**Hand-over after the visit to the spraying contractors' cooperative**

They want a folding electric quadcopter that sprays crops. Tractors can't enter their wet and terraced fields, and knapsack spraying costs too many hands. We plan 10,000 a year.

**Work**
- Carries 50 litres (50 kg) of spray.
- Delivers at least 20 L/min. The pilot must be able to change the droplet size in flight without changing the flow.
- Hovers for 6 minutes with a full tank and lands with a fifth of the charge left.
- Follows the ground, and sees obstacles from 2 to 50 m ahead.

**Size and handling**
- Open, at most 3.2 m wide over the rotors, for the field tracks. At most 850 mm high, to go under their load covers.
- Folded by one person without tools, to stand in a 1.3 x 1.3 m load bed.
- 46 kg with batteries and a dry tank, because two people lift it.
- Filled from either side with a 60 mm hose.
- A mechanic must be able to take the tank and pumps off the flying part with hand tools.

**Batteries**

They own chargers and packs, and two packs must fit: 13 cells, 48.1 V, 20 Ah, 6.7 kg each. The body is 108 x 176 mm and hangs 279 mm below a head of 139 x 189 mm. A 14 x 60 mm plug points down from the head, 72 mm from the body's middle and 30 mm long. Sprung barbs catch 74.5 mm below the head. Packs are changed by hand between flights.

**Environment**

Pesticide, liquid fertiliser, sun and mud. Hosed down daily: water code 6K of ISO 20653.

**Cost**

Works cost of 4,000 dollars without packs.

**Maker**

A farm-machinery firm with its own machining, sheet-metal, welding and assembly shops. Its regional suppliers offer composites, castings of every kind, forgings, springs, gears, rubber, plastics, sections, surface treatment and electronics.

---

**What must be lifted**

The pieces and wiring add up to about 54 kg with packs, so a full craft has 104 kg. Each rotor hovers at 104 x 9.81 / 4 = 255 N. For gusts and climbing I want about twice that, and take 525 N as each arm's load case.

**Rotor size**

I choose 1,397 mm. At 1,860 rpm a rotor needs 14 N m for 255 N, and the rotors draw 255 A. Four fifths of the packs' 40 Ah last 32 / 255 x 60 = 7.5 minutes. At equal thrust, power rises as diameter falls: rotors of 1.1 m would draw about 324 A and last 5.9 minutes, too short. Rotors of 1.55 m would fill the 3.2 m limit, but torque grows with diameter, to 15.5 N m. The bought 136 x 27 mm outrunner is rated at 15 N m, and 30 at peak; 525 N takes 29.

Rotor axes stand 1,050 mm from the centre, which leaves about 88 mm between neighbouring discs.

**Where the arms fold**

A hinge at the frame's edge, 310 mm out, would leave 845 mm of arm to fold, and the craft would be 1.31 m square. Arms that fold down from half-way would need 615 mm below a hinge that is only 560 mm above the ground. So each arm folds sideways by 135°, all the same way round, about a hinge 540 mm out. Each outer arm then lies along its own side of the body, with its blades folded in along it: about 1.16 m square.

**Tank, packs and height**

Tank, pumps and legs form one module under the flight platform, joined by four M6 bolts, two hoses and one plug. A tank built into the frame would save the sockets but couldn't come off.

The front pack hangs to 320 mm above the ground, in a well in the tank's roof, which is at 425 mm. Without the well the platform would rise by about 115 mm, and the blade tips from 744 to 859 mm, over the limit.

**Arms and hinge locks**

The tubes are 50 x 2 mm. At the clamp's outer edge 525 N acts on 746 mm: 392 N m on 3,480 mm³ gives 113 MPa, against about 240 for 6061-T6. Carbon tubes of the same size would save only about 0.9 kg over four arms, so the cost aim decides for drawn aluminium, sawn and drilled in a jig.

The hinge sees 525 x 0.51 = 268 N m. Its faces bear at their top edge, 32 mm above the pin and the latch, which together hold 8.4 kN. With half of that, the latch lever's 6 mm dowel has 74 MPa in double shear. Its hook governs: 4.2 kN, 14.5 mm off the middle of a 13 x 6 mm neck, gives about 410 MPa. Annealed 420 steel yields at about 345, so the lever must be hardened, which isn't specified yet. The hook pulls past centre on a roller, whose eccentric pin takes out play. Fork and tongue are forged with 3° of draft and 3 mm of stock on their end faces, then milled. The hinge pin stands 44 mm beside the tube's axis, so the cables can cross in the middle.

**Frame**

One extruded channel, 60 x 24 mm, makes the rails, cross and side members and both leg bars. Beads along its flanges take the threads. Two 2.5 mm decks, blanked and pierced in one stroke, close it into a box. A welded frame would soften at its joints and pull the arms out of line.

**Motor and blades**

At 40,000 a year or more, base, bell, motor seat, seat cap, controller cover and arm clamps are die-cast, with draft. Only base and bell are turned, where bearings, stator, shaft, magnet ring and hub sit. Lift goes from the bell to the shaft's head, down to the shaft's nut, up through the inner rings and their spacer, and by the upper 6003 bearing into a circlip.

There are 80,000 blades a year. Laid-up carbon means handwork on each, so I mould them in PA6-GF30. The root is 15 mm thick, too much for one shot, so a spar is moulded first and the skin round it. A blade of about 0.35 kg, centred 0.29 m out, pulls 8 kN at 2,700 rpm. That is 51 MPa of shear in its 10 mm pivot screw, held by two blanked 4 mm hub plates. The blade's nylon eye is weaker: 8 kN on 25.8 x 15 mm beside the hole gives 21 MPa, and about three times that at the edge. Fatigue and creep there must be worked out before release. I estimate that flutter starts at 3,700 rpm, still to be tested.

**Moving and breaking up the liquid**

Pressure nozzles change droplet size with flow. Spinning discs set it by speed, so one hangs under each rear motor. Flinging 11 L/min (0.183 kg/s) off a 70 mm disc at 9,000 rpm takes 0.183 x 942 x 0.035² = 0.21 N m, exactly the motor's rating.

Two peristaltic pumps feed them. The liquid touches only tube and fittings, and a standing pump shuts its line. The 12 mm bore on a 36 mm radius holds 25.6 mL a turn, of which the three rollers squeeze out about 2.4 each: 18.4 mL. At 500 rpm the two would give 18.4 L/min, short of the 20 needed, so they turn at 600 and give 11 L/min each. I estimate 2 N m a pump, or 126 W, against a gear motor of 2.5 N m and 160 W.

The tank is blown in HDPE, with HDPE necks and feet welded on. Pump housings and lids, stalks and leg sockets are moulded in PA6-GF30, the tank's caps in PP and the body's covers in ASA against the sun. Discs are moulded and pump rollers turned, both in acetal. The atomizer heads are turned aluminium, cooled by the liquid.

**Legs**

Each side is one 28 x 2 mm tube bent to a W. The tank lies on bearers along the two arches. At full thrust the filled tank puts 550 N on each leg, 16 mm ahead of its middle, so the front hip takes 292 N. The arch's nearest bolt lies 215 mm inboard of it: 63 N m. The arch keeps 635 mm³ at its bolt holes, so 99 MPa, against about 240. Fatigue at these holes and the arm tubes', and hard landings, are still to be worked out.

**Power, cables and hoses**

The packs drop through moulded guides and plug into sockets on two copper bars, blanked and epoxy-coated. Two 10 mm² leads and a command cable run inside each arm, in a braid, to a controller beside the motor. Leads end on screw terminals, so that a controller can be exchanged. Hoses are tied under the rear arms, with slack below the hinge. In the bay, the arms' cables are tied down through eight slots in the bottom deck. Open slots would let a jet in, so a cap is glued under each pair once the ties are on, and a rubber duckbill valve drains the bay. Radars, camera, satellite antennas and radio link are bought.

**Building and servicing it**

The module is built from legs, bearers, tank, pumps and spray box. The platform starts from the bottom deck, with bars and wiring open to reach; then come arms, top deck, guides and nose. The two are bolted together, and propellers and packs go on last.

**Check against the brief**

- 50 litres: met by a rough volume sum, about 56 brimful.
- Flow: not shown. The pumps displace 22 L/min against 20; to be tested, as suction in the hoses and wear of the tubes take some of it, perhaps more than the tenth to spare. Then the pumps need a wider tube.
- Droplet size: speed is adjustable, at full flow only up to 9,000 rpm; droplets to be tested.
- Hover: met by calculation, 7.5 minutes against 6, or 7.1 with 17 A more for spraying.
- Open width 2.88 m, height 744 mm, folded about 1.16 m square: met, against 3.2 m, 850 mm and 1.3 m.
- Folding by one person and pack changes without tools: met, by hand levers and sprung barbs.
- Fit of the two packs: not shown. Nominal play is 0.4 mm a side at the guides' lower ends; the tolerances of guides and packs must be added up first.
- Mass: missed, 54 kg against 46. Castings, hinges, frame and legs must lose 8 kg by a weight budget, perhaps with carbon tubes at a higher cost, as the motors have no torque to spare; whether they can is still to be worked out. Until then the packs come out before lifting, which leaves 40.6 kg.
- Filling: met, a 76 mm bore on each side.
- Module removal: met, with hand tools.
- Obstacles: the radar is rated for 1.5 to 80 m; it and ground following are to be tested behind the nose and in flight.
- Water code 6K, chemicals and sun: to be tested. A jet can reach each pack's plug through the 4 mm gap under its head, so a seal must be added there.
- 10,000 a year: the processes suit it.
- Cost: not costed; the 4,000 dollars need a priced parts list before release. Aluminium tubes, moulded blades and the shared channel serve it.

Weak spots that stay open: the rotor motors hover at 14 of 15 N m, and the disc motors have no margin at full flow; both need a heat run, and stronger motors if they run hot. All four rotors at peak would draw 780 A, 390 a pack, through sockets rated at 200 A, and each controller's supply terminals, rated at 160 A, would carry 195. A burnt contact could drop the craft, so each controller holds its terminals to 160 A by its shunts. That still allows 640 A, 320 a pack, so the flight board must hold each pack to 200, measured at its socket, as an old and a new pack share unevenly. Both limits leave at most about 1.3 times the weight in thrust, not twice, to be tried in gusts and raised by cutting weight if too little, as the packs' own plugs set the sockets' size, and the contacts' heat at them needs a test. The data lines' surge protection also needs a discharge test.

**Hot sockets and 8 kg too many**

The model that follows still has both. No sensor measures a pack's current yet; its place, its lead and its input on the flight board are still to be worked out. The craft mustn't fly before each pack's current is limited, nor be sold before the 8 kg are off.

design.py (build123d, millimetres) builds the pieces and their assembly, and ends with product, the parts list, where each made piece names the folder of its shop programs. Its other words: bodies: what moves as one, the first standing still; joins: how the copies of a body hold; joints: a tree, each at 0 in the pose drawn; stops: copies that meet at the end of a range; order: each copy with the way it comes from, and how far; show: about six seconds of the product at work; limbs: a latch, tab or flap that bends as part of its piece; carries: the load of its use; yearly: how many are made in a year; spec: the ratings, loads, sizes and flows of such a product; drives: what moves each axis; tools: tool points with their payload; balances: it walks, flies, swims or balances; harnesses: wires and cables with their ends, holds and runs, cut to length. Part 1 of 5:

FILE: design.py
"""Folding crop-spraying quadcopter: a flight platform on a 50 litre spray module. The nose points to -X."""

import functools
import math
from bisect import bisect
from itertools import accumulate

from build123d import *


# Clearance holes
M3_CLEAR, M4_CLEAR, M5_CLEAR, M6_CLEAR = 3.4, 4.5, 5.5, 6.6
COARSE = {3: 0.5, 4: 0.7, 5: 0.8, 6: 1, 8: 1.25}  # thread pitches
CLINCH = {3: 4.2, 4: 5.4, 5: 6.4}  # holes for self-clinching nuts and standoffs
M4_WASHER, M6_WASHER = (4.3, 9, 0.8), (6.4, 12, 1.6)  # ISO 7089
SEAL_T, SEAL_FITTED, SEAL_W = 1.5, 1, 4  # closed-cell foam under the covers and in the motor seats
TERMINAL_D, TERMINAL_H, TERMINAL_SPIGOT = 10, 5.9, 7  # M5 screw terminals, soldered into the boards

# Centre frame: channels between two decks
ARM_Z = 560
CHANNEL_H, CHANNEL_W, CHANNEL_WEB, BEAD_W, BEAD_T = 60, 24, 2, 8, 5.5  # a bead along each flange takes the threads
DECK_T = 2.5
FLOOR_Z, ROOF_Z = ARM_Z - CHANNEL_H / 2, ARM_Z + CHANNEL_H / 2
BELLY_Z, TOP_Z = FLOOR_Z - DECK_T, ROOF_Z + DECK_T
FRONT_X, TAIL_X = -300, 367
RAIL_Y = 122  # back of the rail
BAY_Y = RAIL_Y - CHANNEL_W
SCREW_LINE = CHANNEL_W / 2  # from a channel's back
CROSS_BACKS = ((FRONT_X, 1), (173, 1), (TAIL_X, -1))  # back, and the way the flanges point
CROSS_SCREW_Y = (-70, 70)
SIDE_Y, SIDE_L, SIDE_SCREW_X = 180, 220, (-85, 85)
RAIL_PORT_X, RAIL_PORT_D, LOOM_D, RAIL_CAP_T = (-85, 15), 25, 15, 2  # grommets for the arms' braided looms
COAX_HOLE_X, COAX_HOLE_D = -225, 10
EAR_END, EAR_W = 310, 84
HATCH_X, HATCH, POWER_HATCH_X, POWER_HATCH = -190, (112, 110), -13, (60, 130)
FRONT_TIE, REAR_TIE, TIE_SLOT, TIE_BRIDGE = (-68, 76), (-2, 76), (8, 3.5), 11
TIE_CAP, DRAIN, DRAIN_D = (24, 16, 6), (-90, 0), 12  # a cap under each tie's slots, and the bay's drain
BELLY_HOLE, BELLY_HOLE_D, BELLY_LEADS = (-258, 0), 20, ((4, 3.6), (-4, 3))  # place and size of each lead in the grommet
MODULE_SOCKET, MODULE_SOCKET_D = (-205, -76), 16
LINK_AT, LINK, LINK_SCREW_X, AERIAL, AERIAL_D, AERIAL_L = (-185, 76), (70, 36, 16), 28, (-255, 86), 12, 55  # radio and video link

# Batteries, their guides and the copper bars
PACK_X = (114, 284)
PACK_BODY, PACK_HEAD, PACK_GRIP_H = (108, 176, 279), (139, 189, 23), 15
PACK_HEAD_X = -14.5  # the head overhangs the socket
GUIDE_WALL, GUIDE_RIM, GUIDE_DEPTH, GUIDE_PLAY, GUIDE_FLARE = 2.5, 4, 68, 0.4, 3.5
PACK_RIB, PACK_RIB_L, PACK_CHAMFER = 0.6, 40, 3  # ribs under the head centre the pack before its plug meets the socket
GUIDE_SCREW_X = (-65, 45)  # from the pack's middle
PACK_OPENING, PACK_OPENING_X, SLEEVE_OPENING = (145, 187), -13, (114, 182)  # in the top and the bottom deck
PACK_Z = TOP_Z + GUIDE_WALL + GUIDE_RIM
SOCKET_X, SOCKET, SOCKET_SCREW_Y = -72, (22, 72), 45
PLUG, PLUG_PLAY, PLUG_LEAD_IN = (14, 60, 30), 0.5, 1.5  # the socket's contacts float
BAR_Y, BAR_W, BAR_T, BAR_SIDE_Y, INSULATOR_H, INSULATOR_THREAD = 22, 16, 3, 109, 12, 5.3
BAR_Z = FLOOR_Z + INSULATOR_H
LUG_X, INSULATOR_X, KEY_HOLE_D = (-59, -39, -26, -13, 0, 13), -73, 11
FEED_X, FUSE_PITCH, FUSE_W, LUG_T = -116, 30, 12, 1  # a ring lug, or the hub's strip fuse, lies between each screw's head and the bar
ARM_LUGS = [(LUG_X[plus], LUG_X[minus]) for plus, minus in ((0, 1), (2, 0), (3, 5), (5, 4))]  # each arm's screw on the plus and on the minus bar
RAIL_SCREW_X = (-285, -190, -100)
GUIDE_SCREWS = [(x + dx, s * (RAIL_Y - SCREW_LINE)) for x in PACK_X for dx in GUIDE_SCREW_X for s in (1, -1)]
DECK_SCREWS = [
    *((x, s * (RAIL_Y - SCREW_LINE)) for x in RAIL_SCREW_X for s in (1, -1)),
    *((x + way * SCREW_LINE, y) for x, way in CROSS_BACKS for y in CROSS_SCREW_Y),
    *((x, s * (SIDE_Y - SCREW_LINE)) for x in SIDE_SCREW_X for s in (1, -1)),
]

# Covers, handles and antennas. Rows: x, y0, y1, z0, z1, fullness, widest line
SHELL_T = 2.5
COVER_ROWS = [(-299, -86, 86, -14, 14, 5, 0), (-275, -92, 92, -19, 19, 5, 0), (-255, -92, 92, -22, 22, 5, 0), (-215, -74, 74, -28, 28, 5, 0), (-175, -72, 72, -35, 35, 5, 0),
              (-130, -82, 82, -54, 54, 5, 0), (-85, -84, 84, -68, 68, 5, 0), (-50, -82, 82, -70, 70, 5, 0)]
COVER_ENDS, COVER_TRIM = dict(start=(9, "flat"), end=(12, "flat")), 0.5
COVER_SCREWS = [(x, s * y) for x, y in ((-225, 86), (-75, 91)) for s in (1, -1)]
NOSE_Z, NOSE_L, NOSE_W, NOSE_H, NOSE_EDGE_R, NOSE_DRAFT = 549, 112, 170, 108, 22, 3
BULKHEAD_T = 1.5
NOSE_X = FRONT_X - BULKHEAD_T
NOSE_SCREWS = [(s * 91, z) for s in (1, -1) for z in (-5, 25)]  # across and above the nose's middle
RADAR, RADAR_UP, RADAR_SCREW_Y = (110, 56, 62), 13, 62
CHIN_UNIT, CHIN_Y, CHIN_UP, CHIN_SCREW_Y = (48, 20, 56), 28, -34, 18  # camera and terrain radar
PLUG_HOLE_D, LENS_D, LENS_HOOD, DOWN_LENS = 16, 12, 108, 42
POWER_COVER, POWER_COVER_SCREW_Y = (68, 156, 52), 85
HANDLE_X, HANDLE_Y, HANDLE_SPAN, HANDLE_TOP, HANDLE_H, HANDLE_W, HANDLE_SCREW_X = 22, 136, 200, 140, 74, 24, 109
ANTENNA, ANTENNA_D, ANTENNA_H, ANTENNA_STUD = (-212, 141), 26, 62, 12

# Boards
BOARD_T, BOARD_CORNER_R, VOLTS, HOVER_AMPS, PHASE_AMPS = 1.6, 3, 48, 64, 93
HUB_BOARD, HUB_BOARD_X, HUB_BOARD_HOLES, STANDOFF_H = (96, 100), -186, (86, 90), 10 - DECK_T
FLIGHT_X, FLIGHT_CASE, FLIGHT_HOLES, FLIGHT_TONGUE, DAMPER_H = -98, (56, 84, 7), (44, 72), 14, 8
FLIGHT_Z = TOP_Z + DAMPER_H + FLIGHT_CASE[2]
FLIGHT_SOCKET_X, FLIGHT_COAX_Y = -38, 19
SPRAY_BOARD, SPRAY_BOARD_HOLES, PUMP_SOCKET_X, SOCKET_PEG = (100, 48), (44, 38), 43, 1.7
HUB_TERMINALS = [(FEED_X - FUSE_PITCH - HUB_BOARD_X, s * BAR_Y) for s in (1, -1)]  # plus and minus
HUB_SOCKETS = {"module": ("VH 4", 6, -32, 180), "left atomizer": ("Micro-Fit 4", 11, -16, 180), "right atomizer": ("Micro-Fit 4", 11, 16, 180),
               "flight": ("GH 12", -20, -26, 90), "radar": ("GH 4", -38, 0, 90), "terrain": ("GH 4", -38, 24, 90), "link": ("PH 4", -4, 32, 0),
               "front right": ("GH 4", 19, 44, 0), "front left": ("GH 4", 19, -44, 180), "rear left": ("GH 4", 31, -44, 180), "rear right": ("GH 4", 31, 44, 0)}  # kind, x, y, turn
HUB_REF = {name: f"J{n}" for n, name in enumerate(HUB_SOCKETS, len(HUB_TERMINALS) + 1)}
ESC_LANE = 21.4  # the width of a half bridge
ESC_SUPPLY_POSTS, ESC_PHASE_POSTS, ESC_SOCKET = [(58, s * ESC_LANE / 2) for s in (1, -1)], [(13, s * ESC_LANE) for s in (1, 0, -1)], (55, 23)

# Arms: name, bearing from +X, sense of the rotor, angle of the propeller
ARMS = (("front right", 135, -1, 2), ("front left", 225, 1, -4), ("rear left", 315, -1, 118), ("rear right", 45, 1, 38))
ROTOR_R, HINGE_R = 1050, 540
TUBE_D, TUBE_WALL, TUBE_START, TUBE_END = 50, 2, 210, 892
CLAMP_R, CLAMP_W, CLAMP_L, CLAMP_HOLES, CLAMP_GAP = 259, 76, 90, (74, 62), 1

# Arm hinge and its latch. All four arms fold the same way round, each onto its own stop and along its own side of the body.
FORK_L, TONGUE_L, SLEEVE_R, SLEEVE_END_R = 72, 75, 32, 30
SOCKET_D, SOCKET_FLOOR, THROAT_D, THROAT_FLARE = TUBE_D + 0.4, 6, 44, 1.5  # a glue line of 0.2 round the tube
PIN_Y, PIN_D, KNUCKLE_R, HORN_L, FOLD = 44, 10, 11.5, 27, 135
HINGE_SPRING, HINGE_SPRING_FITTED = (10.2, 20, 1.25), 1.4  # 1.75 high when free: their rims press 2.3 kN on the bushes' flanges, whose 5 N m of friction keep an arm folded
FORK_H, TONGUE_WEB_H, TONGUE_H, KNUCKLE_CUT, KNUCKLE_ROOT = 50, 31, 24, KNUCKLE_R + 1, 30.5
BUSH_D, BUSH_L, BUSH_FLANGE, BUSH_T = 14, 12, 22, 2
FORK_GAP = TONGUE_H + 2 * (BUSH_T + HINGE_SPRING_FITTED)
FORGE_DRAFT, FORGE_STOCK, CUTTER_R = 3, 3, 3
FORK_SCREW_X, FORK_PAD, TONGUE_SCREW_X, TONGUE_PAD = -50, SLEEVE_R + 1, 56, SLEEVE_END_R
LATCH_Y, LATCH_PIVOT_X, LATCH_PIN_X, LATCH_PIN_D, LATCH_BOSS_H, LATCH_BOSS_R = -46, -22, 16, 6, 24, 10
PRESS_FIT = 0.03  # reamed so much under an m6 dowel
ECCENTRIC_HOLES, ECCENTRIC_PLAY, THROW, ECCENTRIC_HEAD, ECCENTRIC_THREAD_L = (10, 6), 0.06, 0.5, (13, 3), 10.5  # the latch's setting
LEVER_AT, ECCENTRIC_AT = (LATCH_PIVOT_X, LATCH_Y), (LATCH_PIN_X, LATCH_Y + THROW)
LEVER_T, LEVER_SLOT, LEVER_FLOOR, LEVER_OPEN, HEEL_R, LEVER_BACK, PAST_CENTRE = 6, 6.3, -32.5, 45, 4, -2, 2
LATCH_ROLLER, HOOK_R, HOOK_STOCK = (8, 16, LEVER_T), 6.5, 1
CATCH_L, CATCH_T = 34, 3

# Motor seat and controller, from the rotor's axis on the tube's middle
SEAT_START, SEAT_END, SEAT_W, SEAT_TIP_W, SEAT_H, SEAT_WALL, CAST_DRAFT = -228, 68, 78, 58, 31, 2.5, 2
SADDLE_X, SADDLE_L, BUNG_LIP = (-221, -170), 6, 3
SEAT_RIBS = [(SADDLE_X[0] - 2, SADDLE_L), (SADDLE_X[1], SADDLE_L), (TUBE_END - ROTOR_R + 1, 3.5)]  # two saddles, and a wall that seals on the bung's lip
PEG_X, PEG_D, PEG_PLAY, PEG_L = -196, 8, 0.1, 2.5  # a peg of the seat and one of its cap key them to the tube
SEAT_SCREWS = [*((x, s * 32) for x in SADDLE_X for s in (1, -1)), (61.3, 22.3), (61.3, -22.3)]
SEAT_WINDOW_X, SEAT_WINDOW, LEAD_X, LEAD_WINDOW, LEAD_PITCH, LEAD_D = -118, (60, 56), -58, (19, 38), 10, 7.6
TROUGH_R, STALK_X, STALK_SCREW_X, STALK_HOLE_D = 29, -20, 34, 20
ESC_X, ESC_COVER, ESC_FIN_H, ESC_WALL, ESC_BOARD = -151, (147, 72, 19.5), 6, 2, (139, 65)
ESC_HOLES = [(x, s * 27.5) for x in (-65.5, -13.5, 65.5) for s in (1, -1)]  # from the controller's middle
PAD, PAD_X, PAD_SQUEEZE = (12, 60, 1), (-3.5, 24.5), 0.25  # a strip over each row of transistors leads their heat into the finned cover
ESC_Z, ESC_COVER_Z = SEAT_H + 13, SEAT_H + SEAL_FITTED  # the capacitors hang under the board
GUARD_Z, GUARD_W, GUARD_TOP, GUARD_BOTTOM, GUARD_SCREW_Y = 16, 78, 56, -74, 6.5
GUARD_BACK, GUARD_LEAN = -28, 7
GUARD_RIM = [(GUARD_BACK, -90), (GUARD_BACK, -60), (-16, -44), (-8, 12), (12, 28), (12, 70)]

# Rotor motor, from the top of the seat
MOTOR_R, MOTOR_BOLT_CIRCLE, SKIRT_H = 74, 70, 38
BEARING_BORE, BEARING_D, BEARING_W, BALL_D, BEARING_Z = 17, 35, 10, 4.8, (19, 66)  # 6003-2RS C3
BEARING_TOP, BEARING_SEAT, SHAFT_D = BEARING_Z[1] + BEARING_W, BEARING_D + 0.01, BEARING_BORE + 0.005  # H6 and k5: the outer rings slide
WAVE_WASHER, WAVE_FREE, WAVE_FITTED, WAVE_DRAWN = (29, 34.6, 0.4), 3.2, 1.7, 2  # preloads both bearings against the circlip with 60 N
BEARING_FLOOR = BEARING_Z[0] - WAVE_FITTED
POST_D, POST_H, GROOVE_D, GROOVE_W = 42, 80, 37, 1.6  # groove to DIN 472
STATOR_D, STATOR_Z, STATOR_H, COIL_OVER, SLOTS, POLES = 136, 45, 27, 6, 36, 42
RING_Z, RING_TOP, RING_BORE_R, AIR_GAP = 41, 80, 72, 0.6
BELL_TOP, BELL_HUB_TOP, SPIGOT_L = 92, 96, 5
SHAFT_HEAD_D, SHAFT_HEAD_H, SHAFT_THREAD, SHAFT_END, SHAFT_WASHER = 24, 3, 12, 1, (13, 20, 2)

# Propeller, 55 inch: 255 N at 1860 rpm and 14 N m in a hover with a full tank, 525 N at 2700 rpm and 29 N m.
# Stations: radius, chord, thickness, pitch angle, rise, and the leading edge ahead of the pivot's line. The blade rises along the cone on which
# its lift and its outward pull balance. With 32 N m/rad in torsion and its tip swept back it twists under a degree, and is free of flutter to 3700 rpm.
PROP_D, BLADE_PIVOT, BLADE_EYE_R, BLADE_ROOT_T, BLADE_FOLD = 1397, 50, 18, 15, 90
HUB_Z, HUB_T, WASHER_T, PILLAR_D = 106, 4, 0.5, 12
PILOT_D, PILOT_PLAY, HUB_WINDOW_X, HUB_WINDOW_D = 12, 0.03, 22, 20  # the shaft's end centres the hub
BLADE_SPRING, SPRING_FITTED = (10.2, 20, 0.8, 1.35), 1  # DIN 2093 B 20: 650 N on each blade's root
CAMBER = 0.05  # of the chord
SPAR_SHARE, SPAR_END, SPAR_EYE, SPAR_BOSS_D, SPAR_PIP, SPAR_PIP_R = 0.36, 560, (28, 6), 17, (10, 3), (185, 320, 480)  # the blade's first shot
BLADE_BOLT_L, BLADE_WASHER = 25, (10.2, 30, WASHER_T)
PILLAR_XY = BLADE_PIVOT - BLADE_EYE_R - PILLAR_D / 2
PILLAR_H = BLADE_ROOT_T + 2 * WASHER_T + SPRING_FITTED
BLADE_Z = HUB_Z + HUB_T + WASHER_T + BLADE_ROOT_T / 2
STATIONS = [(BLADE_PIVOT, 35, 14, 0, 0, 17.5), (66, 35, 14, 0, 0, 17.5), (82, 35, 14, 0, 0, 17.5), (108, 45, 14, 10, 0.5, 19), (140, 74, 13, 18.5, 1.5, 27), (185, 100, 12, 20.5, 3.5, 32),
            (245, 102, 11, 17.5, 7, 31), (320, 91, 10, 15, 11, 27), (400, 78, 8.5, 13, 16, 22), (480, 65, 7, 12, 21, 16), (560, 54, 5, 11, 26, 10),
            (630, 44, 3.5, 10, 30, 4), (675, 34, 2.5, 9.5, 33, -1), (PROP_D / 2, 20, 2, 9.5, 35, -8)]

# Legs and cross bars
LEG_X, LEG_D, LEG_WALL, LEG_BEND_R = -15, 28, 2, 56
HIP, FOOT_Y, TOE_X, HEEL_X, ARCH_X, ARCH_Z = (260, 155, 458), 250, 360, 152, 97, 175
ARCH_Y = FOOT_Y - (FOOT_Y - HIP[1]) * (ARCH_Z - LEG_D / 2) / (HIP[2] - LEG_D / 2)
LEG_RAKE = math.degrees(math.atan2(TOE_X - HIP[0], HIP[2] - LEG_D / 2))
LEG_SOCKET_L, LEG_SOCKET_T, LEG_SOCKET_R, LEG_SCREW_X, LEG_BOLT_DOWN = 46, 4, 18, 27, 28
CRUSH_SLEEVE = (6.2, 8, 25)  # takes a bolt's pull through the leg
FRONT_BAR_Z, REAR_BAR_Z, BAR_OVERHANG = 422, 228, 12

# Tank. Levels: z, front, rear, half width
TANK_WALL, TANK_EDGE_R = 2.5, 16
TANK_LEDGE_Z, TANK_WAIST_Z, TANK_TOP_Z, SUMP_Z = 205, 345, 425, 105
TANK_FRONT, TANK_REAR, TANK_Y, TANK_CORNER, PROW_X = -246, 188, 308, 36, -276
TANK_TOP_FRONT, TANK_TOP_Y = -205, 175
FLUTE_X, FLUTE_Y, FLUTE_R = -276, 165, 30  # a stiffening flute down the front wall behind each leg
FUNNEL = ((-215, 155, 185), (0, 148, 75))  # front, rear and half width at its top and at the sump
WELL_X, WELL_Y, WELL_Z = 50, 100, 310  # room for the front battery
FILLER, FILLER_D, FILLER_Z, CAP_D, CAP_H = (98, 236), 90, 449, 104, 22
OUTLET_X, OUTLET_D, OUTLET_Z, OUTLET_PORT_Y = FILLER[0], 60, 76, 13
NECK_L, NECK_WALL, NECK_PITCH, BOSS_LEDGE, BOSS_EDGE_R = 19, 7, 3, 5, 7  # the necks are welded on, and their threads and the caps' are cut, not moulded
LEVEL_X, LEVEL_D, LEVEL_BORE = 15, 20, 15
GASKET_T, GASKET_SQUEEZE, CAP_T, GASKET_D, CAP_RELIEF = 2, 0.5, 3, FILLER_D + 2, 5  # the filler's gasket is sprung into the groove behind the cap's thread
SADDLE_BOLT_X = 45
BEARER_X, BEARER_L, BEARER_W, BEARER_LIP, BEARER_T = -31, 390, 36, 10, 1.5  # a hat section under each side of the tank, from wall to wall
FOOT_X, FOOT, INSERT = 168, (48, 30), (6, 8, 12.7)

# Box for the spray board, on the front bar
SPRAY_BOX, SPRAY_BOX_SCREW_X, SPRAY_CABLE_Y, SPRAY_CABLE_Z, GROMMET_HOLE = (210, 60, 33), 112, 13, 16, 10
BOX_WALL, BOX_DRAFT, BOX_POST_H, BOX_LID_T, BOX_LID_HOLES, FOAM_T, FOAM_FITTED = 2, 0.6, 10, 3, (140, 48), 3, 2

# Peristaltic pump, 11 litres a minute at 600 rpm; from the face of the rear bar
PUMP_Y, RACE_R, PORT_WALL, PUMP_H, PUMP_WALL = 52, 45, 50, 43, 3
PUMP_TUBE_D, PUMP_TUBE_BORE, PUMP_TUBE_Z, SQUEEZE = 18, 12, 22, 4.8  # the rollers squeeze the tube's two walls by a fifth
PUMP_TUBE_R = RACE_R - PUMP_TUBE_D / 2
ROLLER_D, ROLLER_L, ROLLER_PIN_D, ROLLER_PIN_L, CARRIER_T = 24, 25, 8, 32, 3
ROLLER_BEARING_D, ROLLER_BEARING_W, ROLLER_SEAT, ROLLER_BORE = 16, 5, 15.94, 14  # two sealed 688 bearings in each roller
EAR_CLAMP_W, EAR_CLAMP_T, CLAMP_ROOM = 7, 0.6, 1.5
ROLLER_R = RACE_R - SQUEEZE - ROLLER_D / 2
CARRIER_Z = PUMP_TUBE_Z - ROLLER_PIN_L / 2
GEAR_MOTOR_D, GEAR_MOTOR_L, GEAR_PILOT_D, GEAR_BOLT_CIRCLE, GEAR_SHAFT_D, GEAR_SHAFT_FLAT = 45, 88, 22, 35, 10, 4
LID_SCREWS = [(s * x, y) for x, y in ((53, 40), (37, -37)) for s in (1, -1)]
HOSE_D, CARRIER_WASHER = 12, (4.3, 15, 1)
UNION_TURNS = ((45, 0), (60, -120))  # the suction and the delivery elbow of the left and the right pump, swivelled toward the tank

# Atomizer, down from the seat cap. Flinging off a pump's full 11 litres a minute takes 0.21 N m at 9000 rpm; 16000 rpm is for fine mist, up to 3.5 litres.
STALK_LEAN, STALK_L, STALK_TOP_R, STALK_END_R, STALK_SPIGOT, STALK_FLANGE_T = 5, 206, 24, 18.5, 16, 4
HEAD_D, HEAD_L, HEAD_FLOOR, PORT_THREAD = 42, 82, 17, 12
HEAD_SCREW_DOWN, HEAD_SCREW_TURNS, CHAMBER_D, SPOUT_D, SPOUT_L = 8, (45, 135, 225, 315), 18, 22, 7.5
SPINNER_D, SPINNER_L, SPINNER_SCREW_Y, SPINNER_SHAFT_D, SPINNER_FLAT, DISC_CABLE_D = 36, 48, 14.5, 7, 2.7, 5.7
DISC_D, DISC_T, DISC_DOWN, DISC_HUB_H, DISC_VANES, VANE_H, VANE_T, DISC_EYE_D, DISC_COVER_T = 70, 2, 12.5, 8, 18, 4, 1.4, 26, 1.5

ON_FLOOR = (Align.CENTER, Align.CENTER, Align.MIN)
HANGING = (Align.CENTER, Align.CENTER, Align.MAX)


# ---------------------------------------------------------------- sketches and features that many pieces share


def level(z):
    return Plane.XY.offset(z)


def polar(radius, angle):
    return radius * math.cos(math.radians(angle)), radius * math.sin(math.radians(angle))


def slope(angle):
    return math.tan(math.radians(angle))


def corners(size):
    return [(i * size[0] / 2, j * size[1] / 2) for i in (1, -1) for j in (1, -1)]


def bolt_circle(d, count=4, start=45):
    return [polar(d / 2, start + k * 360 / count) for k in range(count)]


def both_sides(half):
    """A closed outline from its half on the side of +Y."""
    return [*half, *((x, -y) for x, y in reversed(half) if y)]


def outline(points, plane=Plane.XY, radius=0):
    """A polygon, with rounded corners if a radius is given."""
    points = list(points)
    turn = sum(a[0] * b[1] - b[0] * a[1] for a, b in zip(points, points[1:] + points[:1]))
    with BuildSketch(plane) as sketch:
        Polygon(*(points if turn > 0 else points[::-1]), align=None)
        if radius:
            fillet(sketch.vertices(), radius)
    return sketch.sketch


def panel(size, radius, plane=Plane.XY, at=(0, 0)):
    """A rectangle with rounded corners."""
    with BuildSketch(plane) as sketch:
        with Locations(at):
            RectangleRounded(size[0], size[1], radius)
    return sketch.sketch


def belt_round(circles, plane=Plane.XY):
    """The outline of a belt round circles (x, y, r), which are listed anticlockwise."""
    touch = []
    for (x0, y0, r0), (x1, y1, r1) in zip(circles, circles[1:] + circles[:1]):
        normal = math.atan2(y1 - y0, x1 - x0) - math.acos((r0 - r1) / math.hypot(x1 - x0, y1 - y0))
        touch += [(x + r * math.cos(normal), y + r * math.sin(normal)) for x, y, r in ((x0, y0, r0), (x1, y1, r1))]
    with BuildSketch(plane) as sketch:
        Polygon(*touch, align=None)
        for x, y, r in circles:
            with Locations((x, y)):
                Circle(r)
    return sketch.sketch


def lathe(points, mode=Mode.ADD):
    """Revolves the half section (r, z) about Z."""
    revolve(outline(points, Plane.XZ), Axis.Z, mode=mode)


def holes(places, d, plane=Plane.XY, depth=None):
    """Holes square to the plane: right through, or down from it by a depth."""
    with Locations(plane), Locations(*places):
        Cylinder(d / 2, depth or 2000, align=HANGING if depth else Align.CENTER, mode=Mode.SUBTRACT)


def tap_drill_depth(size, depth):
    return depth + 0.6 * size


def blind_threads(places, size, plane, depth):
    """Tapped holes down from a plane, with the tap drill's hole and point beyond."""
    d, drilled = size - COARSE[size], tap_drill_depth(size, depth)
    holes(places, size, plane, depth)
    holes(places, d, plane, drilled)
    with Locations(plane.offset(-drilled)), Locations(*places):
        Cone(0, d / 2, 0.3 * d, align=HANGING, mode=Mode.SUBTRACT)


def cones(places, z0, d0, z1, d1, mode=Mode.ADD):
    """Drafted bosses or cored holes, from z0 up to z1."""
    with Locations(*((x, y, z0) for x, y in places)):
        Cone(d0 / 2, d1 / 2, z1 - z0, align=ON_FLOOR, mode=mode)


def hood(size, corner, edge, inset=0, draft=CAST_DRAFT):
    """A drafted block on z = 0 with a rounded top; with an inset, the room inside a wall of that thickness."""
    with BuildPart() as part:
        extrude(panel((size[0] - 2 * inset, size[1] - 2 * inset), corner - inset), size[2] - inset, taper=draft)
        fillet(part.edges().group_by(Axis.Z)[-1], edge - inset)
    return part.part


def sleeve(bore, d, length):
    """A plain ring on z = 0."""
    with BuildPart() as part:
        Cylinder(d / 2, length, align=ON_FLOOR)
        holes([(0, 0)], bore)
    return part.part


def gasket(outer, window, thick=SEAL_T):
    """A flat frame, drawn free."""
    with BuildPart() as part:
        extrude(outer, thick)
        extrude(window, thick, mode=Mode.SUBTRACT)
    return part.part


# ---------------------------------------------------------------- sculpted bodies


def section(x, y0, y1, z0, z1, n, mid, slope, side):
    """The outline across X at x: y0 to y1 wide at height mid, z0 to z1 high. n: 2 an ellipse, 3 full, 6 nearly square; (above, below) if they differ. Both halves lean in from mid by slope, the draft."""
    y, half, edges = (y0 + y1) / 2, (y1 - y0) / 2, []
    for high, power in zip((z1 - mid, z0 - mid), n if isinstance(n, tuple) else (n, n)):
        if abs(high) < 1e-6:
            edges.append(Edge.make_line((x, y1, mid), (x, y0, mid)))
            continue
        lean = min(slope * abs(high), 0.6 * half)
        turns = [k * math.pi / 400 for k in range(401)]
        rise = [abs(math.sin(t)) ** (2 / power) if 0 < k < 400 else 0 for k, t in enumerate(turns)]
        fine = [Vector(x, y + (half - lean * r) * math.copysign(abs(math.cos(t)) ** (2 / power), math.cos(t)), mid + high * r) for t, r in zip(turns, rise)]
        run = [0, *accumulate((b - a).length for a, b in zip(fine, fine[1:]))]
        spots = [(bisect(run, s := run[-1] * k / 12) - 1, s) for k in range(1, 12)]
        points = [fine[0], *(fine[i] + (fine[i + 1] - fine[i]) * ((s - run[i]) / (run[i + 1] - run[i])) for i, s in spots), fine[-1]]
        ways = [Vector(0, -lean, way * high).normalized() * (run[-1] / 12) for way in (1, -1)]
        edges.append(Edge.make_spline(points, ways, parameters=list(range(13)), scale=False))
    return Wire([edges[side < 0], Edge.make_line((x, y0, mid), (x, y1, mid))] if side else edges)


def rounded(s, depth, how):
    """Rows that close the end s over depth: a "dome", a barrel about "y" or "z" (which narrows at its tip, for draft), or "flat" with an edge of that radius."""
    x, y0, y1, z0, z1, n, mid = s
    y, out = (y0 + y1) / 2, []
    for f in (0.12, 0.2, 0.3, 0.4, 0.5, 0.6, 0.7, 0.8, 0.87, 0.93, 0.97, 0.99, 1):
        fy, fz = {"dome": (f, f), "y": (1, f), "z": (f, 1 - (1 - f) ** 4 * 1.3), "flat": (1, 1)}[how]
        edge = abs(depth) * (1 - f) * (how == "flat")
        out.append((x + depth * (1 - math.sqrt(1 - f * f)), y + (y0 - y) * fy + edge, y + (y1 - y) * fy - edge, mid + (z0 - mid) * fz + edge, mid + (z1 - mid) * fz - edge, n, mid))
    return out


def even(rows):
    """Rows at even steps, on curves that pass through the given ones and never overshoot them: a loft through uneven sections bulges."""
    flat = [(*r[:5], *(r[5] if isinstance(r[5], tuple) else (r[5], r[5])), r[6]) for r in rows]
    steps = [math.hypot(b[0] - a[0], max(abs(v - u) for u, v in zip(a[1:5], b[1:5]))) for a, b in zip(flat, flat[1:])]
    rates = [[(v - u) / h for u, v in zip(a, b)] for a, b, h in zip(flat, flat[1:], steps)]
    slopes = [rates[0], *([2 * p * q / (p + q) if p * q > 0 else 0 for p, q in zip(a, b)] for a, b in zip(rates, rates[1:])), rates[-1]]
    out, count = [], min(max(round(sum(steps) / 15), 20), 40)
    for i in range(count):
        s, k = i * sum(steps) / (count - 1), 0
        while k < len(steps) - 1 and s > steps[k]:
            s, k = s - steps[k], k + 1
        t, h = s / steps[k], steps[k]
        r = [(1 + 2 * t) * (1 - t) ** 2 * a + t * (1 - t) ** 2 * h * p + t * t * (3 - 2 * t) * b + t * t * (t - 1) * h * q for a, b, p, q in zip(flat[k], flat[k + 1], slopes[k], slopes[k + 1])]
        out.append((*r[:5], (r[5], r[6]), r[7]))
    return out


def laid(rows, wall, start, end, past):
    rows = [(*r[:5], r[5] if len(r) > 5 else 2.5, r[6] if len(r) > 6 else (r[3] + r[4]) / 2) for r in rows]
    if wall:
        slope = lambda k, i: (rows[min(k + 1, len(rows) - 1)][i] - rows[max(k - 1, 0)][i]) / (rows[min(k + 1, len(rows) - 1)][0] - rows[max(k - 1, 0)][0])
        rows = [(r[0], *(r[i] + wall * math.hypot(1, slope(k, i)) * (1 if i % 2 else -1) for i in range(1, 5)), *r[5:]) for k, r in enumerate(rows)]
    for way, how in ((1, start), (-1, end)):
        first, rest = (rows[0], rows[1:]) if way > 0 else (rows[-1], rows[-2::-1])
        first = (first[0] + way * (wall if how else -past * bool(wall)), *first[1:])
        rows = ((rounded(first, way * max(how[0] - wall, 1), how[1]) if how else [first]) + rest)[::way]
    return even(rows)


def body(rows, wall=0.0, start=None, end=None, side=0, past=1.0, draft=1.5, at=Plane.XY):
    """A smooth solid along X through rows (x, y0, y1, z0, z1, n, mid); n and mid may be left off; mid = z0 (a flat bottom) is for solid bodies with square or dome ends only.
    start, end: (depth, "dome", "y", "z" or "flat") closes that end inside the first or last x, round or with an edge radius, and the next row lies further in than depth; None cuts it square and leaves it open.
    With wall: the room inside, which runs past an open end. side: 1 or -1 gives only what lies above or below mid; a room then reaches 1 past it, so that a half shell is the one less the other. at: where X, Y and Z lie."""
    rows = [(*r[:6], r[6] - side * bool(wall)) for r in laid(rows, wall, start, end, past)]
    near = [(rows[max(k - 1, 0)], rows[min(k + 1, len(rows) - 1)]) for k in range(len(rows))]
    steep = [min(math.hypot(1, max(abs(b[1] - a[1]), abs(b[2] - a[2])) / (b[0] - a[0])), 4) for a, b in near]
    return Solid.make_loft([at * section(*r, math.tan(math.radians(draft)) * s, side) for r, s in zip(rows, steep)])


# ---------------------------------------------------------------- centre frame

FLANGE_SECTION = [(0, 0), (CHANNEL_W, 0), (CHANNEL_W, CHANNEL_WEB), (SCREW_LINE + BEAD_W / 2, CHANNEL_WEB), (SCREW_LINE + BEAD_W / 2, BEAD_T),
                  (SCREW_LINE - BEAD_W / 2, BEAD_T), (SCREW_LINE - BEAD_W / 2, CHANNEL_WEB), (CHANNEL_WEB, CHANNEL_WEB)]
CHANNEL_SECTION = both_sides([(y, CHANNEL_H / 2 - down) for y, down in FLANGE_SECTION])
WEB_FACE = Plane.XZ  # a channel lies along X with its back on y = 0 and its flanges toward +Y
RAIL_TAPS = [*RAIL_SCREW_X, *(x for x, y in GUIDE_SCREWS if y > 0)]
RAIL_HOLES = [([(x, 0) for x in RAIL_PORT_X], RAIL_PORT_D), ([(COAX_HOLE_X, 0)], COAX_HOLE_D)]
NOSE_DROP = ARM_Z - NOSE_Z
RADAR_SCREWS = [(s * RADAR_SCREW_Y, RADAR_UP) for s in (1, -1)]
NOSE_NUTS = [(y, z - NOSE_DROP) for y, z in NOSE_SCREWS + RADAR_SCREWS]
CHIN_SCREWS = [(y + dy, CHIN_UP) for y in (CHIN_Y, -CHIN_Y) for dy in (CHIN_SCREW_Y, -CHIN_SCREW_Y)]
CLAMP_BOLTS = [tuple(Vector(CLAMP_R + x, y).rotate(Axis.Z, arm[1]))[:2] for arm in ARMS for x, y in corners(CLAMP_HOLES)]
ROOT_SCREW_X = -CLAMP_HOLES[0] / 2
ROOT_SCREWS = [polar(CLAMP_R + ROOT_SCREW_X, arm[1]) for arm in ARMS]
HIPS = [(LEG_X + i * HIP[0], j * HIP[1]) for j in (1, -1) for i in (1, -1)]
LEG_SCREWS = [(x + dx, y) for x, y in HIPS for dx in (LEG_SCREW_X, -LEG_SCREW_X)]
HANDLE_SCREWS = [(HANDLE_X + i * HANDLE_SCREW_X, j * HANDLE_Y) for j in (1, -1) for i in (1, -1)]
ANTENNAS = [(ANTENNA[0], s * ANTENNA[1]) for s in (1, -1)]
AERIALS = [(AERIAL[0], s * AERIAL[1]) for s in (1, -1)]
LINK_THREADS = [(LINK_SCREW_X, 0), (-LINK_SCREW_X, 0)]
LINK_SCREWS = [(LINK_AT[0] + x, LINK_AT[1]) for x, y in LINK_THREADS]
POWER_COVER_SCREWS = [(POWER_HATCH_X, s * POWER_COVER_SCREW_Y) for s in (1, -1)]
DAMPERS = [(FLIGHT_X + x, y) for x, y in corners(FLIGHT_HOLES)]
HUB_POSTS = [(HUB_BOARD_X + x, y) for x, y in corners(HUB_BOARD_HOLES)]
LUGS = [(x, s * BAR_Y) for pair in ARM_LUGS + [(FEED_X, FEED_X)] for x, s in zip(pair, (1, -1))]
INSULATORS = [(INSULATOR_X, s * BAR_Y) for s in (1, -1)]
TIES = [(x, s * y) for x, y in (FRONT_TIE, REAR_TIE) for s in (1, -1)]
TIE_SLOTS = [(x + dx, y) for x, y in TIES for dx in (TIE_BRIDGE / 2, -TIE_BRIDGE / 2)]
TOP_OPENINGS = [((HATCH_X, 0), HATCH, 12), ((POWER_HATCH_X, 0), POWER_HATCH, 8), *(((x + PACK_OPENING_X, 0), PACK_OPENING, 6) for x in PACK_X)]
BOTTOM_OPENINGS = [((x, 0), SLEEVE_OPENING, 10) for x in PACK_X]


def channel(start, end, taps=()):
    """A length of the frame's channel, with M4 threads through both flanges."""
    extrude(outline(CHANNEL_SECTION, Plane.YZ.offset(start)), end - start)
    if taps:
        holes([(x, SCREW_LINE) for x in taps], 4)


def make_rail():
    with BuildPart() as part:
        channel(FRONT_X, TAIL_X, RAIL_TAPS)
        for places, d in RAIL_HOLES:
            holes(places, d, WEB_FACE)
    return part.part


def make_rail_cap():
    """Shuts the end of a rail; it is bedded in sealant, with its spigot between the beads."""
    spigot = (CHANNEL_H - 2 * BEAD_T - 0.2, CHANNEL_W - 2 * CHANNEL_WEB - 0.4)
    with BuildPart() as part:
        extrude(panel((CHANNEL_H, CHANNEL_W - 0.6), 0.5), RAIL_CAP_T)
        extrude(panel(spigot, 3, level(RAIL_CAP_T)), 6, taper=0.6)
        extrude(panel([side - 3 for side in spigot], 1.5, level(RAIL_CAP_T)), 6, taper=-0.6, mode=Mode.SUBTRACT)
    return part.part


def make_cross_member():
    with BuildPart() as part:
        channel(-BAY_Y, BAY_Y, CROSS_SCREW_Y)
    return part.part


def make_front_member():
    with BuildPart() as part:
        add(make_cross_member())
        holes(NOSE_NUTS, CLINCH[4], WEB_FACE)
        holes([(0, RADAR_UP - NOSE_DROP)], PLUG_HOLE_D, WEB_FACE)
    return part.part


def make_side_member():
    with BuildPart() as part:
        channel(-SIDE_L / 2, SIDE_L / 2, SIDE_SCREW_X)
    return part.part


def deck_corners(hips):
    """The outline of a deck: an ear over each arm, and on the lower one a pad over each leg."""
    outer, inner = (tuple(Vector(EAR_END, s * EAR_W / 2).rotate(Axis.Z, 45))[:2] for s in (1, -1))
    waist, root = (outer[0] - outer[1] + SIDE_Y, SIDE_Y), (inner[0], RAIL_Y)
    front, rear = [(-root[0], root[1])], [root]
    if hips:
        reach, y = HIP[0] + LEG_SCREW_X + 12, HIP[1] + LEG_SOCKET_R
        front = [(FRONT_X, RAIL_Y), (LEG_X - reach, HIP[1] - LEG_SOCKET_R), (LEG_X - reach, y)]
        rear = [(LEG_X + reach, y), (LEG_X + reach + 30, RAIL_Y)]
    else:
        front.insert(0, (FRONT_X, RAIL_Y))
    return both_sides([*front, *((-x, y) for x, y in (inner, outer, waist)), waist, outer, inner, *rear, (TAIL_X, RAIL_Y)])


TOP_DECK_HOLES = [(DECK_SCREWS + GUIDE_SCREWS, M4_CLEAR), (CLAMP_BOLTS + ROOT_SCREWS + HANDLE_SCREWS, M5_CLEAR), (ANTENNAS, ANTENNA_STUD + 0.2),
                  (COVER_SCREWS + POWER_COVER_SCREWS, CLINCH[4]), (DAMPERS, CLINCH[3]), ([(x, y) for x, y in LUGS if x < LUG_X[1]], KEY_HOLE_D)]
BOTTOM_DECK_HOLES = [(DECK_SCREWS + GUIDE_SCREWS + INSULATORS, M4_CLEAR), (CLAMP_BOLTS + ROOT_SCREWS, M5_CLEAR), (LEG_SCREWS, M6_CLEAR),
                     ([BELLY_HOLE], BELLY_HOLE_D), ([DRAIN], DRAIN_D), ([MODULE_SOCKET], MODULE_SOCKET_D + 0.2), (HUB_POSTS, CLINCH[3]), (AERIALS, ANTENNA_STUD + 0.2), (LINK_SCREWS, M3_CLEAR)]
DECK_CORNER_R = 8


def make_top_deck():
    with BuildPart() as part:
        extrude(outline(deck_corners(False), radius=DECK_CORNER_R), DECK_T)
        for at, size, radius in TOP_OPENINGS:
            extrude(panel(size, radius, at=at), DECK_T, mode=Mode.SUBTRACT)
        for places, d in TOP_DECK_HOLES:
            holes(places, d)
    return part.part


def make_bottom_deck():
    with BuildPart() as part:
        extrude(outline(deck_corners(True), radius=DECK_CORNER_R), DECK_T)
        for at, size, radius in BOTTOM_OPENINGS:
            extrude(panel(size, radius, at=at), DECK_T, mode=Mode.SUBTRACT)
        with BuildSketch():
            with Locations(*TIE_SLOTS):
                SlotOverall(*TIE_SLOT, rotation=90)
        extrude(amount=DECK_T, mode=Mode.SUBTRACT)
        for places, d in BOTTOM_DECK_HOLES:
            holes(places, d)
    return part.part


def make_tie_cap():
    """Glued under the belly over a tie's two slots, with room for its strap. Drawn upside down."""
    with BuildPart() as part:
        extrude(panel([side + 10 for side in TIE_CAP[:2]], 10), 2, taper=CAST_DRAFT)
        add(hood(TIE_CAP, 5, 2.5))
        add(hood(TIE_CAP, 5, 2.5, 1.8), mode=Mode.SUBTRACT)
    return part.part


def arm_clamp_casting():
    """Half of a split clamp, about the tube's middle: a box with two saddles at each end."""
    gap, top = CLAMP_GAP / 2, CHANNEL_H / 2
    pockets = [((CLAMP_HOLES[0] - 15, CLAMP_W - 6), (0, 0)), ((9, TUBE_D - 1), (-ROOT_SCREW_X, 0)), *(((9, 19), (ROOT_SCREW_X, y)) for y in (15, -15))]
    with BuildPart() as part:
        extrude(panel((CLAMP_L, CLAMP_W), 7, level(gap)), top - gap, taper=1.5)
        for size, at in pockets:
            extrude(panel(size, 3, level(gap), at), top - gap - SEAT_WALL, taper=CAST_DRAFT, mode=Mode.SUBTRACT)
        holes([(0, 0)], TUBE_D, Plane.YZ)
        cones(corners(CLAMP_HOLES), gap, M5_CLEAR + 1.6, top, M5_CLEAR, Mode.SUBTRACT)
    return part.part


def make_arm_clamp():
    """Its screw ties deck, clamp and tube together."""
    with BuildPart() as part:
        add(arm_clamp_casting())
        holes([(ROOT_SCREW_X, 0)], 5)
    return part.part


BULKHEAD_CORNERS = [(x, y) for y, x in both_sides([(-NOSE_H / 2, NOSE_W / 2 - 12), (-NOSE_H / 2 + 12, NOSE_W / 2), (-18, BAY_Y), (40, BAY_Y), (NOSE_H / 2, NOSE_W / 2 - 12)])]
BULKHEAD_HOLES = [(NOSE_SCREWS + RADAR_SCREWS, M4_CLEAR), (CHIN_SCREWS, M3_CLEAR), ([(0, RADAR_UP), (CHIN_Y, CHIN_UP), (-CHIN_Y, CHIN_UP)], PLUG_HOLE_D)]


def make_bulkhead():
    """Closes the nose and carries its sensors; Z points forward."""
    with BuildPart() as part:
        extrude(outline(BULKHEAD_CORNERS, radius=DECK_CORNER_R), BULKHEAD_T)
        for places, d in BULKHEAD_HOLES:
            holes(places, d)
    return part.part


def guide_mouth():
    return PACK_BODY[0] + 2 * GUIDE_PLAY, PACK_BODY[1] + 2 * GUIDE_PLAY


def make_battery_guide():
    """A sleeve through both decks with a mouth flared at 30 degrees, whose flange carries the socket; z = 0 on the top deck."""
    mouth, height = guide_mouth(), GUIDE_DEPTH + GUIDE_WALL + GUIDE_RIM
    flare = (GUIDE_FLARE + height * slope(0.6)) / slope(30)
    screws = [(x, s * (RAIL_Y - SCREW_LINE)) for x in GUIDE_SCREW_X for s in (1, -1)]
    with BuildPart() as part:
        extrude(panel([v + 4.4 for v in mouth], 10, level(-GUIDE_DEPTH)), GUIDE_DEPTH, taper=-0.6)
        extrude(panel((PACK_OPENING[0] + 10, 2 * RAIL_Y - 8), 8, at=(PACK_OPENING_X, 0)), GUIDE_WALL)
        extrude(panel([v + 5 for v in mouth], 10.3, level(-2.5)), 2.5, taper=-30)
        extrude(panel([v + 2 * GUIDE_FLARE + 5 for v in mouth], 14, level(GUIDE_WALL)), GUIDE_RIM, taper=2)
        extrude(panel(mouth, 8, level(-GUIDE_DEPTH)), height, taper=-0.6, mode=Mode.SUBTRACT)
        extrude(panel(mouth, 8, level(GUIDE_WALL + GUIDE_RIM - flare)), flare, taper=-30, mode=Mode.SUBTRACT)
        extrude(panel([v + 2 * (PLUG_PLAY + PLUG_LEAD_IN) for v in PLUG], 4, at=(SOCKET_X, 0)), GUIDE_WALL, mode=Mode.SUBTRACT)
        holes([*screws, (SOCKET_X, SOCKET_SCREW_Y), (SOCKET_X, -SOCKET_SCREW_Y)], M4_CLEAR)
    return part.part


def guide_seal_edges():
    """A foam collar under the bottom deck, which hugs the guide's sleeve."""
    return panel([side + 8 for side in SLEEVE_OPENING], 14), panel([side - 3 for side in SLEEVE_OPENING], 9)


def bar_corners():
    """A copper bar, coated with epoxy but for its contact lands: along the bay to the first socket, then round the first battery to the second."""
    h, (first, second) = BAR_W / 2, (x + SOCKET_X for x in PACK_X)
    return [(FEED_X - h, BAR_Y - h), (first + h, BAR_Y - h), (first + h, BAR_SIDE_Y - h), (second - h, BAR_SIDE_Y - h), (second - h, BAR_Y - h), (second + h, BAR_Y - h),
            (second + h, BAR_SIDE_Y + h), (first - h, BAR_SIDE_Y + h), (first - h, BAR_Y + h), (FEED_X - h, BAR_Y + h)]


BAR_HOLES = [([(x + SOCKET_X, BAR_Y) for x in PACK_X], M6_CLEAR), ([(INSULATOR_X, BAR_Y)], M4_CLEAR), ([(x, BAR_Y) for x in (*LUG_X, FEED_X)], CLINCH[5])]


def make_copper_bar():
    with BuildPart() as part:
        extrude(outline(bar_corners(), radius=BAR_T), BAR_T)
        for places, d in BAR_HOLES:
            holes(places, d)
    return part.part


FUSE_HOLES = [(FUSE_PITCH / 2, 0), (-FUSE_PITCH / 2, 0)]


def link_blank():
    return panel((FUSE_PITCH + FUSE_W, FUSE_W), 3)


def make_return_link():
    """Joins the hub board to the minus bar, as the fuse joins it to the plus bar."""
    with BuildPart() as part:
        extrude(link_blank(), LUG_T)
        holes(FUSE_HOLES, M5_CLEAR)
    return part.part


# ---------------------------------------------------------------- covers and handles


@functools.cache
def cover_form(wall=0.0):
    with BuildPart() as part:
        add(body(COVER_ROWS, wall, side=1, draft=3, **COVER_ENDS))
        for row, out in ((COVER_ROWS[0], -1), (COVER_ROWS[-1], 1)):
            split(bisect_by=Plane((row[0] - out * (wall + COVER_TRIM), 0, 0), z_dir=(out, 0, slope(2))), keep=Keep.BOTTOM)
    return part.part


def cover_tabs():
    """The stops under them set the gasket's squeeze."""
    with BuildPart() as part:
        for x, y in COVER_SCREWS:
            extrude(panel((14, 28), 6.5, at=(x, y - math.copysign(7, y))), SHELL_T)
        cones(COVER_SCREWS, -SEAL_FITTED, 7.6, 0, 8)
        holes(COVER_SCREWS, M4_CLEAR)
    return part.part


def make_top_cover():
    with BuildPart() as part:
        add(cover_form())
        add(cover_tabs())
        add(cover_form(SHELL_T), mode=Mode.SUBTRACT)
    return part.part


def top_gasket_edges():
    rim = outline(both_sides([(row[0], row[2]) for row in laid(COVER_ROWS, 0, past=0, **COVER_ENDS)]))
    return rim, offset(rim, -SEAL_W - 1, kind=Kind.INTERSECTION)


def power_gasket_edges():
    return panel(POWER_COVER, 16), panel([side - 2 * SEAL_W for side in POWER_COVER], 16 - SEAL_W)

def nose_form(inset=0):
    """A barrel-nosed block on the bulkhead, with Z forward and Y up."""
    half, length = NOSE_H / 2 - inset, NOSE_L - inset
    radius = (half - length * slope(NOSE_DRAFT)) / (1 / math.cos(math.radians(NOSE_DRAFT)) - slope(NOSE_DRAFT))
    y, z = polar(radius, NOSE_DRAFT)
    with BuildPart() as part:
        with BuildSketch(Plane.YZ):
            with BuildLine():
                Polyline((-y, length - radius + z), (-half, 0), (half, 0), (y, length - radius + z))
                ThreePointArc((y, length - radius + z), (0, length), (-y, length - radius + z))
            make_face()
        extrude(amount=NOSE_W, both=True)
        for s in (1, -1):
            split(bisect_by=Plane((s * (NOSE_W / 2 - inset), 0, 0), z_dir=(s, 0, slope(NOSE_DRAFT))), keep=Keep.BOTTOM)
        fillet([e for e in part.edges() if abs(e.center().X) > 1 and e.center().Z > 1], NOSE_EDGE_R - inset)
    return part.part


def radome_moulding():
    with BuildPart() as part:
        add(nose_form())
        extrude(panel((2 * BAY_Y, 46), 7, at=(0, sum(z for y, z in NOSE_SCREWS) / 4)), SHELL_T)
        cones([(CHIN_Y, CHIN_UP)], NOSE_L / 2, LENS_D + 13, LENS_HOOD, LENS_D + 10)
        add(nose_form(SHELL_T), mode=Mode.SUBTRACT)
        cones([(CHIN_Y, CHIN_UP)], NOSE_L / 2, LENS_D + 8, LENS_HOOD, LENS_D + 5, Mode.SUBTRACT)
        holes(NOSE_SCREWS, M4_CLEAR)
    return part.part


def make_nose():
    """The radome with the downward camera's port."""
    with BuildPart() as part:
        add(radome_moulding())
        holes([(CHIN_Y, DOWN_LENS)], LENS_D + 6, Plane.XZ.offset(NOSE_H / 2), 12)
    return part.part


def make_power_cover():
    screws = [(0, POWER_COVER_SCREW_Y), (0, -POWER_COVER_SCREW_Y)]
    with BuildPart() as part:
        add(hood(POWER_COVER, 16, 10, draft=4))
        extrude(panel((16, 2 * POWER_COVER_SCREW_Y + 14), 7), SHELL_T)
        for y in range(-45, 46, 15):
            extrude(panel((38, 2), 0.9, level(POWER_COVER[2]), (0, y)), 2, taper=5)
        add(hood(POWER_COVER, 16, 10, SHELL_T, 4), mode=Mode.SUBTRACT)
        cones(screws, -SEAL_FITTED, 7.6, 0, 8)
        holes(screws, M4_CLEAR)
    return part.part


def handle_arch(inset):
    """The side view of the handle, so far inside its back."""
    lean = (HANDLE_SPAN - HANDLE_TOP) / 2 / HANDLE_H
    foot, top = HANDLE_SPAN / 2 - inset * math.hypot(1, lean), HANDLE_H - inset
    with BuildPart() as part:
        with BuildSketch(Plane.XZ) as side:
            Polygon((-foot - 10 * lean, -10), (foot + 10 * lean, -10), (foot - lean * top, top), (lean * top - foot, top), align=None)
            fillet(side.vertices().group_by(Axis.Y)[-1], 44 - inset)
        extrude(amount=2 * HANDLE_W, both=True)
    return part.part


def handle_form(inset=0):
    with BuildPart() as part:
        add(handle_arch(inset))
        extrude(outline([(x, y) for y, x in both_sides([(0, HANDLE_W / 2 + 1.5 - inset), (HANDLE_H + 1, HANDLE_W / 2 - inset)])], Plane.YZ), HANDLE_SPAN, both=True, mode=Mode.INTERSECT)
        fillet([e for e in part.edges() if abs(e.center().Y) > 1 and e.center().Z > 1], 8 - inset)
    return part.part


HANDLE_DEPTH, HANDLE_T = 20, 3.5


def make_handle():
    with BuildPart() as part:
        add(handle_form())
        extrude(panel((2 * HANDLE_SCREW_X + 16, 20), 8), HANDLE_T, taper=2)
        add(handle_form(HANDLE_T), mode=Mode.SUBTRACT)
        add(handle_arch(HANDLE_DEPTH), mode=Mode.SUBTRACT)
        holes([(HANDLE_SCREW_X, 0), (-HANDLE_SCREW_X, 0)], M5_CLEAR)
    return part.part


def make_flight_case():
    """One of the two like halves that close on the flight board."""
    with BuildPart() as part:
        add(hood(FLIGHT_CASE, 6, 2.5))
        add(hood(FLIGHT_CASE, 6, 2.5, 1.8), mode=Mode.SUBTRACT)
        cones(corners(FLIGHT_HOLES), 0, 8.8, FLIGHT_CASE[2] - 1.8, 9.2)
        cones(corners(FLIGHT_HOLES), 0, M3_CLEAR + 0.6, FLIGHT_CASE[2], M3_CLEAR, Mode.SUBTRACT)
    return part.part


def circuit_board(size, places, at=(0, 0)):
    extrude(panel(size, BOARD_CORNER_R, at=at), BOARD_T)
    holes(places, 3.2)


FLIGHT_BOARD, FLIGHT_BOARD_AT = (FLIGHT_CASE[0] + FLIGHT_TONGUE, FLIGHT_CASE[1]), (-FLIGHT_TONGUE / 2, 0)


def make_flight_board():
    with BuildPart() as part:
        circuit_board(FLIGHT_BOARD, corners(FLIGHT_HOLES), FLIGHT_BOARD_AT)
    return part.part


def make_hub_board():
    with BuildPart() as part:
        circuit_board(HUB_BOARD, corners(HUB_BOARD_HOLES))
        holes(HUB_TERMINALS, TERMINAL_SPIGOT + 0.1)
    return part.part


def make_controller_board():
    with BuildPart() as part:
        circuit_board(ESC_BOARD, ESC_HOLES)
        holes(ESC_SUPPLY_POSTS + ESC_PHASE_POSTS, TERMINAL_SPIGOT + 0.1)
    return part.part


def make_spray_board():
    with BuildPart() as part:
        circuit_board(SPRAY_BOARD, corners(SPRAY_BOARD_HOLES))
        holes([(s * (PUMP_SOCKET_X + SOCKET_PEG), -SPRAY_CABLE_Y) for s in (1, -1)], 3)
    return part.part


# ---------------------------------------------------------------- arms and hinges

INNER_TUBE_L, OUTER_TUBE_L = HINGE_R - SOCKET_FLOOR - TUBE_START, TUBE_END - HINGE_R - SOCKET_FLOOR
TUBE_HOLE_D = 5.2
INNER_TUBE_HOLES = [([(r - TUBE_START, 0) for r in (CLAMP_R + ROOT_SCREW_X, HINGE_R + FORK_SCREW_X)], TUBE_HOLE_D)]
OUTER_TUBE_HOLES = [([(TONGUE_SCREW_X - SOCKET_FLOOR, 0)], TUBE_HOLE_D), ([(ROTOR_R + PEG_X - HINGE_R - SOCKET_FLOOR, 0)], PEG_D)]


def arm_tube(length, table):
    with BuildPart() as part:
        with BuildSketch(Plane.YZ):
            Circle(TUBE_D / 2)
            Circle(TUBE_D / 2 - TUBE_WALL, mode=Mode.SUBTRACT)
        extrude(amount=length)
        for places, d in table:
            holes(places, d)
    return part.part
